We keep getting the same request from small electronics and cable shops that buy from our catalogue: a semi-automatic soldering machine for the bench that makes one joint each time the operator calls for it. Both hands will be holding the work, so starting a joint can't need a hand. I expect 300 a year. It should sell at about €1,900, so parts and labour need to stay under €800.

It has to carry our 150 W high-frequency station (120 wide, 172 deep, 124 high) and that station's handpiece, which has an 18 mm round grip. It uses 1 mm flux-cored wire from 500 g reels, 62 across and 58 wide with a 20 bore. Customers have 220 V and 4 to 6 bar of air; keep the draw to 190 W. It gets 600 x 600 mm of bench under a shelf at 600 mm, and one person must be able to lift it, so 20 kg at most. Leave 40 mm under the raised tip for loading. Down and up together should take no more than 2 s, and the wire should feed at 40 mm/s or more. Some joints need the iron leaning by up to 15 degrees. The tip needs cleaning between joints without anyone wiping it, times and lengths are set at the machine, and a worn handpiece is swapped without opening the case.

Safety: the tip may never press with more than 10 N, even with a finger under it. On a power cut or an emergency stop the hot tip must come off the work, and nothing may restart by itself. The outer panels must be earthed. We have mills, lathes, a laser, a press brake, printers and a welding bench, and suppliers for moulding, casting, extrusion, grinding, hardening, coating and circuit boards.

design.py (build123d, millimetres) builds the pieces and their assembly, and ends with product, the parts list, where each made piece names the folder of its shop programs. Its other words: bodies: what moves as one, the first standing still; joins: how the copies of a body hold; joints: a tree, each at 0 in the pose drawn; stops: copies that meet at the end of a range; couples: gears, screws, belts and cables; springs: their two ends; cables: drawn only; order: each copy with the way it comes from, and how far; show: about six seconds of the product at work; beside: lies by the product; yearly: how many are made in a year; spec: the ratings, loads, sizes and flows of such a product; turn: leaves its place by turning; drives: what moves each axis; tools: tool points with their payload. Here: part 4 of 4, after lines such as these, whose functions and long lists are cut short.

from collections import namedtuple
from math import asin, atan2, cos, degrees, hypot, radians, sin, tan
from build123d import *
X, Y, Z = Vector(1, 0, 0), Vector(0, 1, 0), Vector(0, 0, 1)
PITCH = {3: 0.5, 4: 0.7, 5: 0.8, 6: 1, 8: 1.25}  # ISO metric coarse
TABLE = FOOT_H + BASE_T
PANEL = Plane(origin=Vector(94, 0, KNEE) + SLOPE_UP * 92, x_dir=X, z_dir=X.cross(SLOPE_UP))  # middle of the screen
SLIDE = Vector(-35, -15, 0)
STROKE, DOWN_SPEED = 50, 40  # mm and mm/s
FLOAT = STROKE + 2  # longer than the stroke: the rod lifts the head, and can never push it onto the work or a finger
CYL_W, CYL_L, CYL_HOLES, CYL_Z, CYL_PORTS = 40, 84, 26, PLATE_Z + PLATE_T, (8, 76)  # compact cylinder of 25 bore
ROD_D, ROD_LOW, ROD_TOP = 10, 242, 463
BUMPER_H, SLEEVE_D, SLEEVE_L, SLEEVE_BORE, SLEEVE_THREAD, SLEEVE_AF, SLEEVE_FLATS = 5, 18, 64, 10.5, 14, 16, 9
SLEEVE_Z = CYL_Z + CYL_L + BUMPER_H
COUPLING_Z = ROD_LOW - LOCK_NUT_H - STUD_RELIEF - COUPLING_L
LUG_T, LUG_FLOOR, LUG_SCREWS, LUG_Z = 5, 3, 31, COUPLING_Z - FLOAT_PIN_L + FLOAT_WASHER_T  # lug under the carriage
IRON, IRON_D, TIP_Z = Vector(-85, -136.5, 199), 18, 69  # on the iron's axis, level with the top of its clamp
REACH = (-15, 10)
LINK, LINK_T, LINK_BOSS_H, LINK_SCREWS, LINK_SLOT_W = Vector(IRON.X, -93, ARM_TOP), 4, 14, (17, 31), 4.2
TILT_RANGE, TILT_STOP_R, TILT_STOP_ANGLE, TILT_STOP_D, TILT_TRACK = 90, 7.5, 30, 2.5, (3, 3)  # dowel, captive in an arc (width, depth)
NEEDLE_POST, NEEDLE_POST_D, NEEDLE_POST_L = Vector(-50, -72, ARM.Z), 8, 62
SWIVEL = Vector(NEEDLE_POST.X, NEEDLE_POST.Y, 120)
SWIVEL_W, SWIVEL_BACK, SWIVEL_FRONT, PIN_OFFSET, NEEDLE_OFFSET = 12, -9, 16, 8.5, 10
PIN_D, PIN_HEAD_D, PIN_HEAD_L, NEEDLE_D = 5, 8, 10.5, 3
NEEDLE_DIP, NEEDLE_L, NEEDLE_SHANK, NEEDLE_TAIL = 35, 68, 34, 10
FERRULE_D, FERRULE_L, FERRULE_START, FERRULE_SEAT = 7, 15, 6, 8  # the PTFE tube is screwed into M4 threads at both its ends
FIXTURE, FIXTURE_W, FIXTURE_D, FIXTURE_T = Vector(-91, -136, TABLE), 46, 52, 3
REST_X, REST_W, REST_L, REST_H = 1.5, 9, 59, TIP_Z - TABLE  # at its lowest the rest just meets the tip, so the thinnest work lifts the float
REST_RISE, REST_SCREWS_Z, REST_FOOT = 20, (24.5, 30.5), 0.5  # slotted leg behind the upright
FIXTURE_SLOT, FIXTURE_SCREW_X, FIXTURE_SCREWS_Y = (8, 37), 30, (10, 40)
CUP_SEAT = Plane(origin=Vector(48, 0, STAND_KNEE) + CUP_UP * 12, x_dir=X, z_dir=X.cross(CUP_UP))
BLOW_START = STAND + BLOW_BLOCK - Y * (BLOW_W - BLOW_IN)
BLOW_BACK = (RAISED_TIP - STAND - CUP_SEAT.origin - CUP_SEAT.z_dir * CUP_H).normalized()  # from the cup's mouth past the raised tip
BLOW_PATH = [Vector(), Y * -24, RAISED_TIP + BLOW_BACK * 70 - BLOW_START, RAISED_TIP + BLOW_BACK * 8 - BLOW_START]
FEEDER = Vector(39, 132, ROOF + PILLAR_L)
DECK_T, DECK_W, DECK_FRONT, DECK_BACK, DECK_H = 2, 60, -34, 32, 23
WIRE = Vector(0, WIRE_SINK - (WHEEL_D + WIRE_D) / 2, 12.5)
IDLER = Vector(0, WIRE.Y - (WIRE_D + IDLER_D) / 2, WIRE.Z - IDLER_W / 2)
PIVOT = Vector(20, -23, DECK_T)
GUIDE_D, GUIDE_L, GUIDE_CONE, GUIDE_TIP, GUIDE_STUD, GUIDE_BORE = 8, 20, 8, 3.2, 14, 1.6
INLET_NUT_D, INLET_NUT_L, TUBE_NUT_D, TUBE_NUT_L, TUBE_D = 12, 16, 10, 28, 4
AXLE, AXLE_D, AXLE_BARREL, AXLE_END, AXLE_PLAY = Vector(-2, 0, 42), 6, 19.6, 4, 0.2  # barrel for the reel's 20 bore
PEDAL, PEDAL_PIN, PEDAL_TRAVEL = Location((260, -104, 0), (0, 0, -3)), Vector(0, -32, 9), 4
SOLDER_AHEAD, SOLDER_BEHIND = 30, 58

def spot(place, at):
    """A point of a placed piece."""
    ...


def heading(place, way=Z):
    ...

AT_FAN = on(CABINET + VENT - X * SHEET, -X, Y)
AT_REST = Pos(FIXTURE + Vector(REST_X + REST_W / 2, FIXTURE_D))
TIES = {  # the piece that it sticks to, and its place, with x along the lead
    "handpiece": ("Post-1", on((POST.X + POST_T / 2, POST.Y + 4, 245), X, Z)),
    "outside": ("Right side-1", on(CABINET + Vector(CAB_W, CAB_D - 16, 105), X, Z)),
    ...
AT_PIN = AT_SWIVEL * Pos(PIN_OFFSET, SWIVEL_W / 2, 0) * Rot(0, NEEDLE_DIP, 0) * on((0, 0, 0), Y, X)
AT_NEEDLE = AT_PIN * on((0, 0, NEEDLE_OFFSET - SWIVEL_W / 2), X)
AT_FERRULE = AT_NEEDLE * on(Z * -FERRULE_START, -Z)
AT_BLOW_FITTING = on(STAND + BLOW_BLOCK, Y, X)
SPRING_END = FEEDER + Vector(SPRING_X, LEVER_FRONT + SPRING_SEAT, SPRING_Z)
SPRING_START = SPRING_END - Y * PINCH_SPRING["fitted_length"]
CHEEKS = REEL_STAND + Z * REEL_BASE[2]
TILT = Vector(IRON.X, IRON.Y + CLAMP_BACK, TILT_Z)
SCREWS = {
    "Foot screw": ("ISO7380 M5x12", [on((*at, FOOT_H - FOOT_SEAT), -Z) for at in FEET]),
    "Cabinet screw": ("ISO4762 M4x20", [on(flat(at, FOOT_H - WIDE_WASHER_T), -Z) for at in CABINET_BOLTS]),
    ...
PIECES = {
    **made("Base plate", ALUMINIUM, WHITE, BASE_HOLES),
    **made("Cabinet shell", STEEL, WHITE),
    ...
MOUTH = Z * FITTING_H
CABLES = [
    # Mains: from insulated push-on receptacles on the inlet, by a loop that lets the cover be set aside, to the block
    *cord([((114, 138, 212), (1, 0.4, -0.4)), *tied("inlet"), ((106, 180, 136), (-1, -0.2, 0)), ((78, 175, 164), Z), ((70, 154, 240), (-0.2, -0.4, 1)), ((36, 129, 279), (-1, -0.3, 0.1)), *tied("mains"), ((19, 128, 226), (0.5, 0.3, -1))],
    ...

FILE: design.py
# ---------------------------------------------------------------- Order of assembly

def copies(name, count=None):
    return [f"{name}-{k + 1}" for k in range(count or len(SCREWS[name][1]))]


def put(names, way, travel=40):
    return {"put": [names] if isinstance(names, str) else names, "from": list(way), "travel": travel}


def drive(name):
    size, places = SCREWS[name]
    return put(copies(name), heading(places[0]), int(size.split("x")[1]) + 2)


def group(name, first, *steps):
    return {"group": name, "steps": [{"put": [first] if isinstance(first, str) else first}, *steps]}


def earth_point(k, way):
    return [put(f"Earth stud-{k}", -way), *(put(f"{name}-{k}", way) for name in ("Earth tag", "Toothed washer", "Earth nut"))]


IRON_PARTS = ["Iron handle-1", "Iron ring-1", "Iron boot-1", "Iron collar-1", "Iron barrel-1", "Iron tip-1"]
BLOCK_PARTS = ["Rail block-1", "Ball returns-1"]
CONNECTORS = copies("Two pole connector", 6) + copies("Three pole connector", 2) + ["Four pole connector-1", "Five pole connector-1"]
FOOT_NUTS, COVER_NUTS = copies("Foot clinch nut", 6), copies("Cover clinch nut", 6)
OUTWARD = PANEL.z_dir
TIE = {name: f"Tie mount-{k + 1}" for k, name in enumerate(TIES)}


def stick(name, *onward):
    return {"put": [TIE[name]], "path": [list(move) for move in (heading(TIES[name][1]) * 15, *onward)]}


ORDER = [
    {"put": ["Base plate-1"]},
    put(copies("Foot", 4), -Z), drive("Foot screw"), put("Toothed washer-4", Z), put("Base earth tag-1", Z), drive("Base earth screw"),
    put(copies("Dowel", 4), Z, 10), drive("Station stop"), stick("bay"), stick("station"),
    put(["Station case-1", "Station panel-1", "Station rocker-1", *copies("Station key", 3), "Station socket-1"], Z),
    group("strap", "Station strap-1", put(copies("Strap pad", 2), -Z)), put("@strap", Z, 130), drive("Strap screw"),
    group("cabinet", "Cabinet shell-1",
          put(copies("Screen standoff", 4), OUTWARD),
          group("left wall", "Left side-1", put(FOOT_NUTS[:2], Z, 5), put(COVER_NUTS[:3], -Y, 5), put(copies("Wall clinch nut", 4), -X, 5), *earth_point(1, X)), put("@left wall", -X),
          group("right wall", "Right side-1", put(FOOT_NUTS[2:4], Z, 5), put(COVER_NUTS[3:], -Y, 5), put(copies("Fan stud", 4), X)), put("@right wall", X),
          put("Post tab-1", -X),
          group("wing", "Wing body-1", put(copies("Lid clinch nut", 4), -Z, 5), put(copies("Regulator clinch nut", 2), -Y, 5), put(copies("Board standoff", 4), -Z),
                group("leg", "Wing leg-1", put(FOOT_NUTS[4:], Z, 5)), put("@leg", -X)),
          put("@wing", -X),
          put(copies("Grommet", 2), X, 30), put(copies("Grommet", 4)[2:], Z, 10),
          stick("floor", Y * 20, Z * 110), stick("wing", Y * -20, Z * 70), stick("supply", Y * -20, Z * 90), stick("mains", X * 30, Y * 90), stick("extension", X * -30, Z * -80),
          put("Iron socket-1", X), put("Iron socket nut-1", -X), put(["Mains block-1", "Heater relay-1"], X), {"put": copies("Wall screw"), "path": [[60, 0, 0], [0, 90, 0]]},
          put("Screen gasket-1", -OUTWARD, 20), put(["Screen-1", "Screen board-1"], -OUTWARD, 20), drive("Screen screw"), put("Overlay-1", OUTWARD),
          put(["Fan frame-1", "Fan rotor-1"], -X), put(copies("Fan nut", 4), -X, 10),
          put(["Power supply-1", "Terminal cover-1"], Z, 110), put(copies("Supply washer", 4), -Z, 10), drive("Supply screw"),
          group("controller", "Controller board-1", put(CONNECTORS, Z, 10)), put("@controller", Z, 110), drive("Board screw"),
          group("lift valve", ["Lift valve-1", "Lift coil-1"], put(copies("Silencer", 2), Y), put("Air tee-1", Y), put(["Air fitting-1", "Lift throttle-1"], -Y)),
          put("@lift valve", X), drive("Lift valve screw"), put(copies("Valve nut", 2), X, 10),
          group("blow valve", ["Blow valve-1", "Blow coil-1"], put("Air fitting-2", -Z), put("Blow throttle-1", Z)), put("@blow valve", X), drive("Blow valve screw"),
          group("regulator", "Filter regulator-1", put("Air fitting-3", -X), put("Supply fitting-1", X)), put("@regulator", Y), drive("Regulator screw"),
          group("feeder", "Feeder deck-1",
                put("Wire guide-1", X, GUIDE_STUD + 1), put("Tube nut-1", -X), put("Wire guide-2", -X, GUIDE_STUD + 1), put("Inlet nut-1", X),
                put(["Feed motor-1", "Feed rotor-1"], -Z), drive("Motor screw"), put("Feed wheel-1", Z), drive("Wheel screw"),
                group("lever", "Pinch lever-1", put("Idler shim-1", Z), put(["Idler inner ring-1", "Idler outer ring-1"], Z), put("Idler shim-2", Z), drive("Idler screw"), put("Thumb pin-1", Z)),
                put("Lever spacer-1", Z), put("@lever", -Y), put("Lever spacer-2", Z), put("Lever pivot-1", Z), put("Pivot nut-1", -Z, 50),
                put(copies("Pillar", 4), -Z), drive("Deck screw"), put("Spring block-1", Z), drive("Spring block screw"), drive("Block foot screw"),
                put("Pinch spring-1", -Y), drive("Pinch screw"), put("Pinch nut-1", -Y),
                put("Solder wire-1", X, 130)),
          put("@feeder", Z), {"put": copies("Pillar screw"), "path": [[0, 0, -30], [40, 0, 0], [0, 120, 0]]},
          put("Reel base-1", Z), put(["Front cheek-1", "Rear cheek-1"], Z), drive("Cheek screw"), {"put": copies("Cheek nut", 4), "path": [[0, 0, -30], [-20, 0, 0], [0, 120, 0]]}),
    put("@cabinet", Z, 150), put(copies("Cabinet washer", 6), -Z, 10), drive("Cabinet screw"),
    put("Station connector-1", Y), put(["Iron plug-1", "Plug ring-1"], -Y),
    group("slide", "Post-1",
          put(["Rail-1", *BLOCK_PARTS], -X), put(copies("Rail screw")[3:], -X), {**put(copies("Rail screw")[:3], -X), "aside": {name: [0, 0, STROKE] for name in BLOCK_PARTS}},
          stick("handpiece"),
          group("cylinder", "Cylinder plate-1",
                put(["Cylinder body-1", "Cylinder rod-1"], Z, 80), drive("Cylinder screw"), put(copies("Flow control", 2), Y),
                put("Bumper-1", Z, 90), put("Sleeve guard-1", Z, 90), drive("Guard screw"), put("Stop sleeve-1", Z, 90), put("Sleeve nut-1", Z),
                group("coupling", "Rod coupling-1", put("Coupling nut-1", Z)), put("@coupling", -Z),
                put("Float spring-1", -Z), put("Float lug-1", -Z), put("Float washer-1", -Z), put("Float pin-1", -Z, 90), put("Carriage plate-1", X), drive("Lug screw")),
          put("@cylinder", -X, 80), drive("Plate screw"), drive("Carriage screw"), put("Reed switch-1", Z)),
    {"put": ["@slide"], "path": [[0, 0, 10], [-60, 0, 0]]}, drive("Post screw"), put("Tab washer-1", -Y), drive("Tab screw"),
    group("arm", "Arm-1",
          put("Needle post-1", -Z), drive("Needle post screw"),
          group("needle", "Swivel block-1", put("Needle pin-1", heading(AT_PIN)), drive("Pitch screw"), put("Needle-1", heading(AT_NEEDLE)), put("Needle ferrule-1", heading(AT_FERRULE)), drive("Needle screw")),
          put("@needle", -Z), drive("Swivel screw"),
          put("Slotted link-1", Z), put(copies("Link washer", 2), Z), drive("Link screw"), put("Tilt stop-1", -Y)),
    put("@arm", -X), drive("Arm screw"),
    group("fixture", "Fixture-1", put("Work rest-1", Z), drive("Rest screw")), put("@fixture", Z, 10), put(copies("Fixture washer", 2), Z, 10), drive("Fixture screw"),
    group("clamp", "Iron clamp-1", put("Tilt pin-1", Y), put(IRON_PARTS, -Y), put("Clamp cap-1", -Y), drive("Clamp screw")),
    put("@clamp", -Y), drive("Tilt screw"), put(["Iron plug-2", "Plug ring-2"], -X),
    group("cleaner", "Cup stand-1",
          put("Dross cup-1", CUP_SEAT.z_dir), drive("Cup screw"), put("Cup nut-1", -CUP_SEAT.z_dir, 10),
          group("blower", "Blow block-1", put("Blow fitting-1", Y), put("Blow tube-1", -Y)), put("@blower", -Y), drive("Blow block screw")),
    put("@cleaner", -X, 60), drive("Stand screw"),
    group("cover", "Rear cover-1", *earth_point(2, -Y), put("Mains inlet-1", Y), drive("Inlet screw"), put(copies("Mains inlet nut", 2), -Y), put("Pedal socket-1", -Y), put("Socket nut-1", Y), stick("inlet")),
    put("@cover", Y, 60), drive("Cover screw"), put("Pedal plug-1", Y), stick("outside"),
    group("lid", "Wing lid-1", *earth_point(3, -Z), put(["Stop switch-1", "Stop head-1"], Z), put("Stop ring-1", -Z), put("Stop contacts-1", -Z)),
    {"put": ["@lid"], "path": [[0, 0, 48], [-60, 0, 0]]}, drive("Lid screw"),
    group("reel", "Reel axle-1", put(["Reel-1", "Reel winding-1"], Y, 70)), {"put": ["@reel"], "path": [[0, 0, 7], [50, 0, 23.8]]},
    group("lamp", ["Lamp base-1", "Lamp switch-1", "Lamp neck-1", "Lamp head-1"], put("Lamp magnet-1", Y)), put("@lamp", -X),
    put(["Pedal base-1", "Pedal treadle-1"], Z),
]


def joint(name, kind, parent, body, at, axis, span=None, **more):
    return {"name": name, "type": kind, "on": parent, "moves": body, "at": list(at), "axis": list(axis), **({"range": span} if span else {}), **more}


def stop(name, at, first, second):
    return {"joint": name, "at": at, "between": [first, second]}


def joined(names, other, how):
    return [[name, other, how] for name in names]


FIXTURE_RANGE = [FIXTURE_SCREW_X - FIXTURE_SLOT[1], FIXTURE_SCREW_X - FIXTURE_SLOT[0]]
PINCH_OPEN = 3
SLEEVE_TURNS, NUT_TURNS = (360 * travel / PITCH[8] for travel in (STROKE, ROD_TOP - SLEEVE_Z - SLEEVE_L))
HEIGHT_RANGE = [-38.2, SWIVEL.Z + SWIVEL_W / 2 - NEEDLE_POST.Z + NEEDLE_POST_L]
NEEDLE_RANGE = [PIN_HEAD_D / 2 - NEEDLE_SHANK, FERRULE_START - PIN_HEAD_D / 2]
SWIVEL_RANGE, PITCH_RANGE = [-141, 65], [-93, 167]  # with the feed tube off; with it on, about 30 degrees each way

product = {
    "name": "Semi-automatic soldering machine",
    "yearly": 300,
    "pieces": PIECES,
    "bodies": {
        "frame": ["Base plate-1"],
        "rod": ["Cylinder rod-1", "Rod coupling-1", "Coupling nut-1", "Float pin-1", "Float washer-1", "Float spring-1"],
        "sleeve": ["Stop sleeve-1"],
        "lock nut": ["Sleeve nut-1"],
        "head": [*BLOCK_PARTS, "Carriage plate-1", *copies("Carriage screw"), "Float lug-1", *copies("Lug screw"), "Arm-1", *copies("Arm screw"), *copies("Link washer", 2), *copies("Link screw"),
                 "Needle post-1", "Needle post screw-1"],
        "link": ["Slotted link-1", "Tilt screw-1", "Tilt stop-1"],
        "iron": ["Iron clamp-1", "Tilt pin-1", "Clamp cap-1", *copies("Clamp screw"), *IRON_PARTS],
        "swivel": ["Swivel block-1", "Swivel screw-1", "Pitch screw-1"],
        "needle pin": ["Needle pin-1", "Needle screw-1"],
        "needle": ["Needle-1", "Needle ferrule-1"],
        "fixture": ["Fixture-1", *copies("Rest screw")],
        "rest": ["Work rest-1"],
        "wheel": ["Feed rotor-1", "Feed wheel-1", "Wheel screw-1"],
        "lever": ["Pinch lever-1", *copies("Idler shim", 2), "Idler inner ring-1", "Idler screw-1", "Thumb pin-1"],
        "idler": ["Idler outer ring-1"],
        "wire": ["Solder wire-1"],
        "reel": ["Reel-1", "Reel winding-1"],
        "fan": ["Fan rotor-1"],
        "treadle": ["Pedal treadle-1"],
    },
    "joins": [
        *joined(["Left side-1", "Right side-1"], "Cabinet shell-1", "weld"),  # TIG corner seams, ground flush
        *joined(["Post tab-1", "Wing body-1"], "Left side-1", "weld"),  # the tab is spot welded, the wing stitched
        ["Wing leg-1", "Wing body-1", "weld"],
        *joined([*FOOT_NUTS[:2], *COVER_NUTS[:3], *copies("Wall clinch nut", 4), "Earth stud-1"], "Left side-1", "press"),
        *joined([*FOOT_NUTS[2:4], *COVER_NUTS[3:], *copies("Fan stud", 4)], "Right side-1", "press"),
        ["Earth stud-2", "Rear cover-1", "press"],
        ["Earth stud-3", "Wing lid-1", "press"],
        *joined(FOOT_NUTS[4:], "Wing leg-1", "press"),
        *joined([*copies("Lid clinch nut", 4), *copies("Regulator clinch nut", 2), *copies("Board standoff", 4)], "Wing body-1", "press"),
        *joined(copies("Screen standoff", 4), "Cabinet shell-1", "press"),
        *joined(CONNECTORS, "Controller board-1", "solder"),
        *joined(["Overlay-1", "Screen gasket-1"], "Cabinet shell-1", "glue"),  # self-adhesive
        *joined(copies("Strap pad", 2), "Station strap-1", "glue"),
        *[[TIE[name], piece, "glue"] for name, (piece, _) in TIES.items()],
        *joined(copies("Dowel", 4), "Base plate-1", "press"),
        ["Blow tube-1", "Blow block-1", "glue"],  # anaerobic retainer, which seals it too; the soft tube is aimed by bending it by hand
        ["Bumper-1", "Cylinder body-1", "rests"],
        ["Reed switch-1", "Cylinder body-1", "clamp"],  # its own clip, set along the groove
        ["Station connector-1", "Station case-1", "press"],  # only plugged in, and held by the grip of its contacts
        ["Tilt pin-1", "Iron clamp-1", "press"],
        ["Tilt stop-1", "Slotted link-1", "press"],
        ["Clamp cap-1", "Iron handle-1", "clamp"],
        ["Reel axle-1", "Front cheek-1", "rests"],
        ["Reel axle-1", "Rear cheek-1", "rests"],
        ["Lamp switch-1", "Lamp base-1", "press"],  # snapped in by the lamp's maker
        ["Lamp magnet-1", "Lamp base-1", "glue"],
        ["Lamp magnet-1", "Wing body-1", "magnet"],
    ],
    "joints": [
        joint("lift", "slide", "frame", "rod", SLIDE + Z * CYL_Z, Z, [0, STROKE]),
        joint("stroke", "screw", "rod", "sleeve", SLIDE + Z * SLEEVE_Z, -Z, [0, SLEEVE_TURNS], pitch=PITCH[8], holds_by=["Sleeve nut-1", "Stop sleeve-1"], after={"lift": STROKE}),
        joint("stroke lock", "screw", "rod", "lock nut", SLIDE + Z * (SLEEVE_Z + SLEEVE_L), Z, [0, NUT_TURNS], pitch=PITCH[8], comes_out=True),
        joint("float", "slide", "rod", "head", SLIDE + Z * LUG_Z, Z, [0, FLOAT]),
        joint("iron position", "slide", "head", "link", LINK, X, list(REACH), holds_by=["Link washer-1", "Slotted link-1"], after={"lift": STROKE, "needle swivel.turn": 30}),
        joint("iron tilt", "hinge", "link", "iron", TILT, -Y, [0, TILT_RANGE], holds_by=["Tilt screw-1", "Tilt pin-1"], after={"lift": STROKE}),
        joint("needle swivel", "turn-slide", "head", "swivel", SWIVEL, -Z, {"turn": SWIVEL_RANGE, "slide": HEIGHT_RANGE}, holds_by=["Swivel screw-1", "Needle post-1"], comes_out=True),
        joint("needle pitch", "hinge", "swivel", "needle pin", AT_PIN.position, heading(AT_PIN), PITCH_RANGE, holds_by=["Pitch screw-1", "Needle pin-1"], after={"needle swivel.turn": -30}),
        joint("needle reach", "slide", "needle pin", "needle", AT_NEEDLE.position, heading(AT_NEEDLE), NEEDLE_RANGE, holds_by=["Needle screw-1", "Needle-1"]),
        joint("fixture", "slide", "frame", "fixture", FIXTURE, X, FIXTURE_RANGE, holds_by=["Fixture washer-1", "Fixture-1"]),
        joint("rest height", "slide", "fixture", "rest", AT_REST.position, Z, [0, REST_RISE], holds_by=["Rest screw-1", "Work rest-1"], after={"lift": STROKE}),
        joint("feed", "hinge", "frame", "wheel", FEEDER, -Z),
        joint("wire", "slide", "frame", "wire", FEEDER + WIRE, -X, [-3, SOLDER_BEHIND + DECK_W / 2 + TUBE_NUT_L], comes_out=True),  # one length of a wire that runs on from reel to tip
        joint("pinch", "hinge", "frame", "lever", FEEDER + PIVOT, Z, [0, PINCH_OPEN]),  # with thinner wire it closes up to 2 degrees further
        joint("idler", "hinge", "lever", "idler", FEEDER + IDLER, Z),
        joint("reel", "hinge", "frame", "reel", CHEEKS + AXLE, -Y),  # the wire pulls it round, at a ratio that changes as it empties
        joint("fan", "hinge", "frame", "fan", AT_FAN.position, X),  # its own motor runs whenever 24 V is on
        joint("pedal", "hinge", "frame", "treadle", spot(PEDAL, PEDAL_PIN), heading(PEDAL, -X), [0, PEDAL_TRAVEL]),
    ],
    "stops": [
        stop("lift", 0, "Stop sleeve-1", "Bumper-1"), stop("lift", STROKE, "Cylinder rod-1", "Cylinder body-1"),
        stop("stroke", 0, "Stop sleeve-1", "Sleeve nut-1"), stop("stroke", SLEEVE_TURNS, "Stop sleeve-1", "Bumper-1"), stop("stroke lock", 0, "Sleeve nut-1", "Stop sleeve-1"),
        stop("float", 0, "Float lug-1", "Float washer-1"), stop("float", FLOAT, "Float lug-1", "Rod coupling-1"),
        stop("iron position", REACH[0], "Slotted link-1", "Link screw-2"), stop("iron position", REACH[1], "Slotted link-1", "Link screw-1"),
        *[stop("iron tilt", at, "Iron clamp-1", "Tilt stop-1") for at in (0, TILT_RANGE)],
        stop("needle swivel.turn", SWIVEL_RANGE[0], "Needle-1", "Cabinet shell-1"), stop("needle swivel.turn", SWIVEL_RANGE[1], "Needle-1", "Dross cup-1"),
        stop("needle swivel.slide", HEIGHT_RANGE[0], "Needle ferrule-1", "Arm-1"),
        stop("needle pitch", PITCH_RANGE[0], "Needle-1", "Arm-1"), stop("needle pitch", PITCH_RANGE[1], "Needle-1", "Float pin-1"),
        stop("needle reach", NEEDLE_RANGE[0], "Needle-1", "Needle pin-1"), stop("needle reach", NEEDLE_RANGE[1], "Needle ferrule-1", "Needle pin-1"),
        *[stop("fixture", at, "Fixture-1", "Fixture screw-1") for at in FIXTURE_RANGE],
        stop("rest height", 0, "Work rest-1", "Rest screw-2"), stop("rest height", REST_RISE, "Work rest-1", "Rest screw-1"),
        stop("pinch", 0, "Idler outer ring-1", "Solder wire-1"), stop("pinch", PINCH_OPEN, "Pinch lever-1", "Spring block-1"),
    ],
    "couples": [
        {"follows": "wire", "drive": "feed", "between": ["Solder wire-1", "Feed wheel-1"], "friction": True},
        {"follows": "idler", "drive": "wire", "between": ["Idler outer ring-1", "Solder wire-1"], "friction": True},
    ],
    "springs": [
        {"copy": "Float spring-1", "from": ["head", list(SLIDE + Z * (LUG_Z + LUG_FLOOR))], "to": ["rod", list(SLIDE + Z * COUPLING_Z)]},
        {"copy": "Pinch spring-1", "from": ["frame", list(SPRING_START)], "to": ["lever", list(SPRING_END)]},
    ],
    "drives": [
        # 150 mm/s is the way up. The lower flow control is locked at DOWN_SPEED, at which the tip lands with 9 N at most.
        # The lift throttle is closed until it just begins to slow the way up, and locked.
        {"joint": "lift", "by": ["Cylinder body-1", "Cylinder rod-1"], "rated": 165, "peak": 247, "speed": 150, "brake": False},  # 412 mm2 at 0.4 and 0.6 MPa
        {"joint": "feed", "by": ["Feed motor-1", "Feed rotor-1"], "rated": 0.17, "peak": 0.35, "speed": 480, "brake": False},  # at 1 A a phase; 37.7 mm of wire a turn, 50 mm/s
    ],
    "tools": [{"on": "Iron tip-1", "at": [IRON.X, IRON.Y, TIP_Z], "payload_kg": 1}],
    # 220 V, 0.9 A: switched inlet with a T2A fuse, to the mains block; from there to the supply, and through both poles of the heater relay to the station
    #   (150 W, which feeds the iron and reads its thermocouple). The block's earth poles bond cabinet, base, cover, lid, station and supply.
    # 24 V, 2.2 A from the supply through both contacts of the stop button to J1 and the 1.25 A fuse F1; 0.9 A is drawn.
    #   Feed motor: A4988 at 1 A a phase, J2. Lift valve: Q1, J4. Blow valve: Q2, J5. Heater relay: Q3, J11. Reed switch: 6 mA, J7. Fan: J8. Lamp: J9.
    #   The stop button drops stepper, heater and both valves. The air is left on, so that it lifts the hot tip off the work: vented, the head would sink onto it.
    #   Releasing the button starts nothing: the outputs stay off until start is touched on the screen.
    # 5 V, 0.5 A from U1: the controller, the touchscreen on J3 and the pedal input on J6.
    "cables": CABLES,
    "order": ORDER,
    "show": [
        {"move": {"lift": STROKE}, "seconds": 0.6},
        {"move": {"pedal": PEDAL_TRAVEL}, "seconds": 0.3},
        {"move": {"lift": 0, "pedal": 0}, "seconds": STROKE / DOWN_SPEED, "steady": True},
        {"move": {"feed": 210, "reel": 48, "fan": 1440}, "seconds": 1.6, "steady": True},
        {"move": {"feed": 180}, "seconds": 0.4},
        {"move": {"lift": STROKE}, "seconds": 0.6},
        {"move": {"lift": 0}, "seconds": STROKE / DOWN_SPEED, "steady": True},
    ],
    "beside": ["Pedal base-1", "Pedal treadle-1"],
    "spec": {"grams": 17000, "volts": 220, "watts": 190,
             "mates": [["Feeder deck-1", "NEMA 17"]],
             "hot": {"Iron tip-1": 400},
             "loads": [{"on": "Iron tip-1", "newtons": 10, "way": [0, 0, 1]}, {"on": "Work rest-1", "newtons": 10, "way": [0, 0, -1], "at": [IRON.X, IRON.Y, TABLE + REST_H]}],
             "flows": [{"of": "air", "bar": 6, "in": list(spot(AT_BLOW_FITTING, MOUTH - Z)), "out": list(BLOW_START + BLOW_PATH[-1] + BLOW_BACK), "bore": 2}]},
}
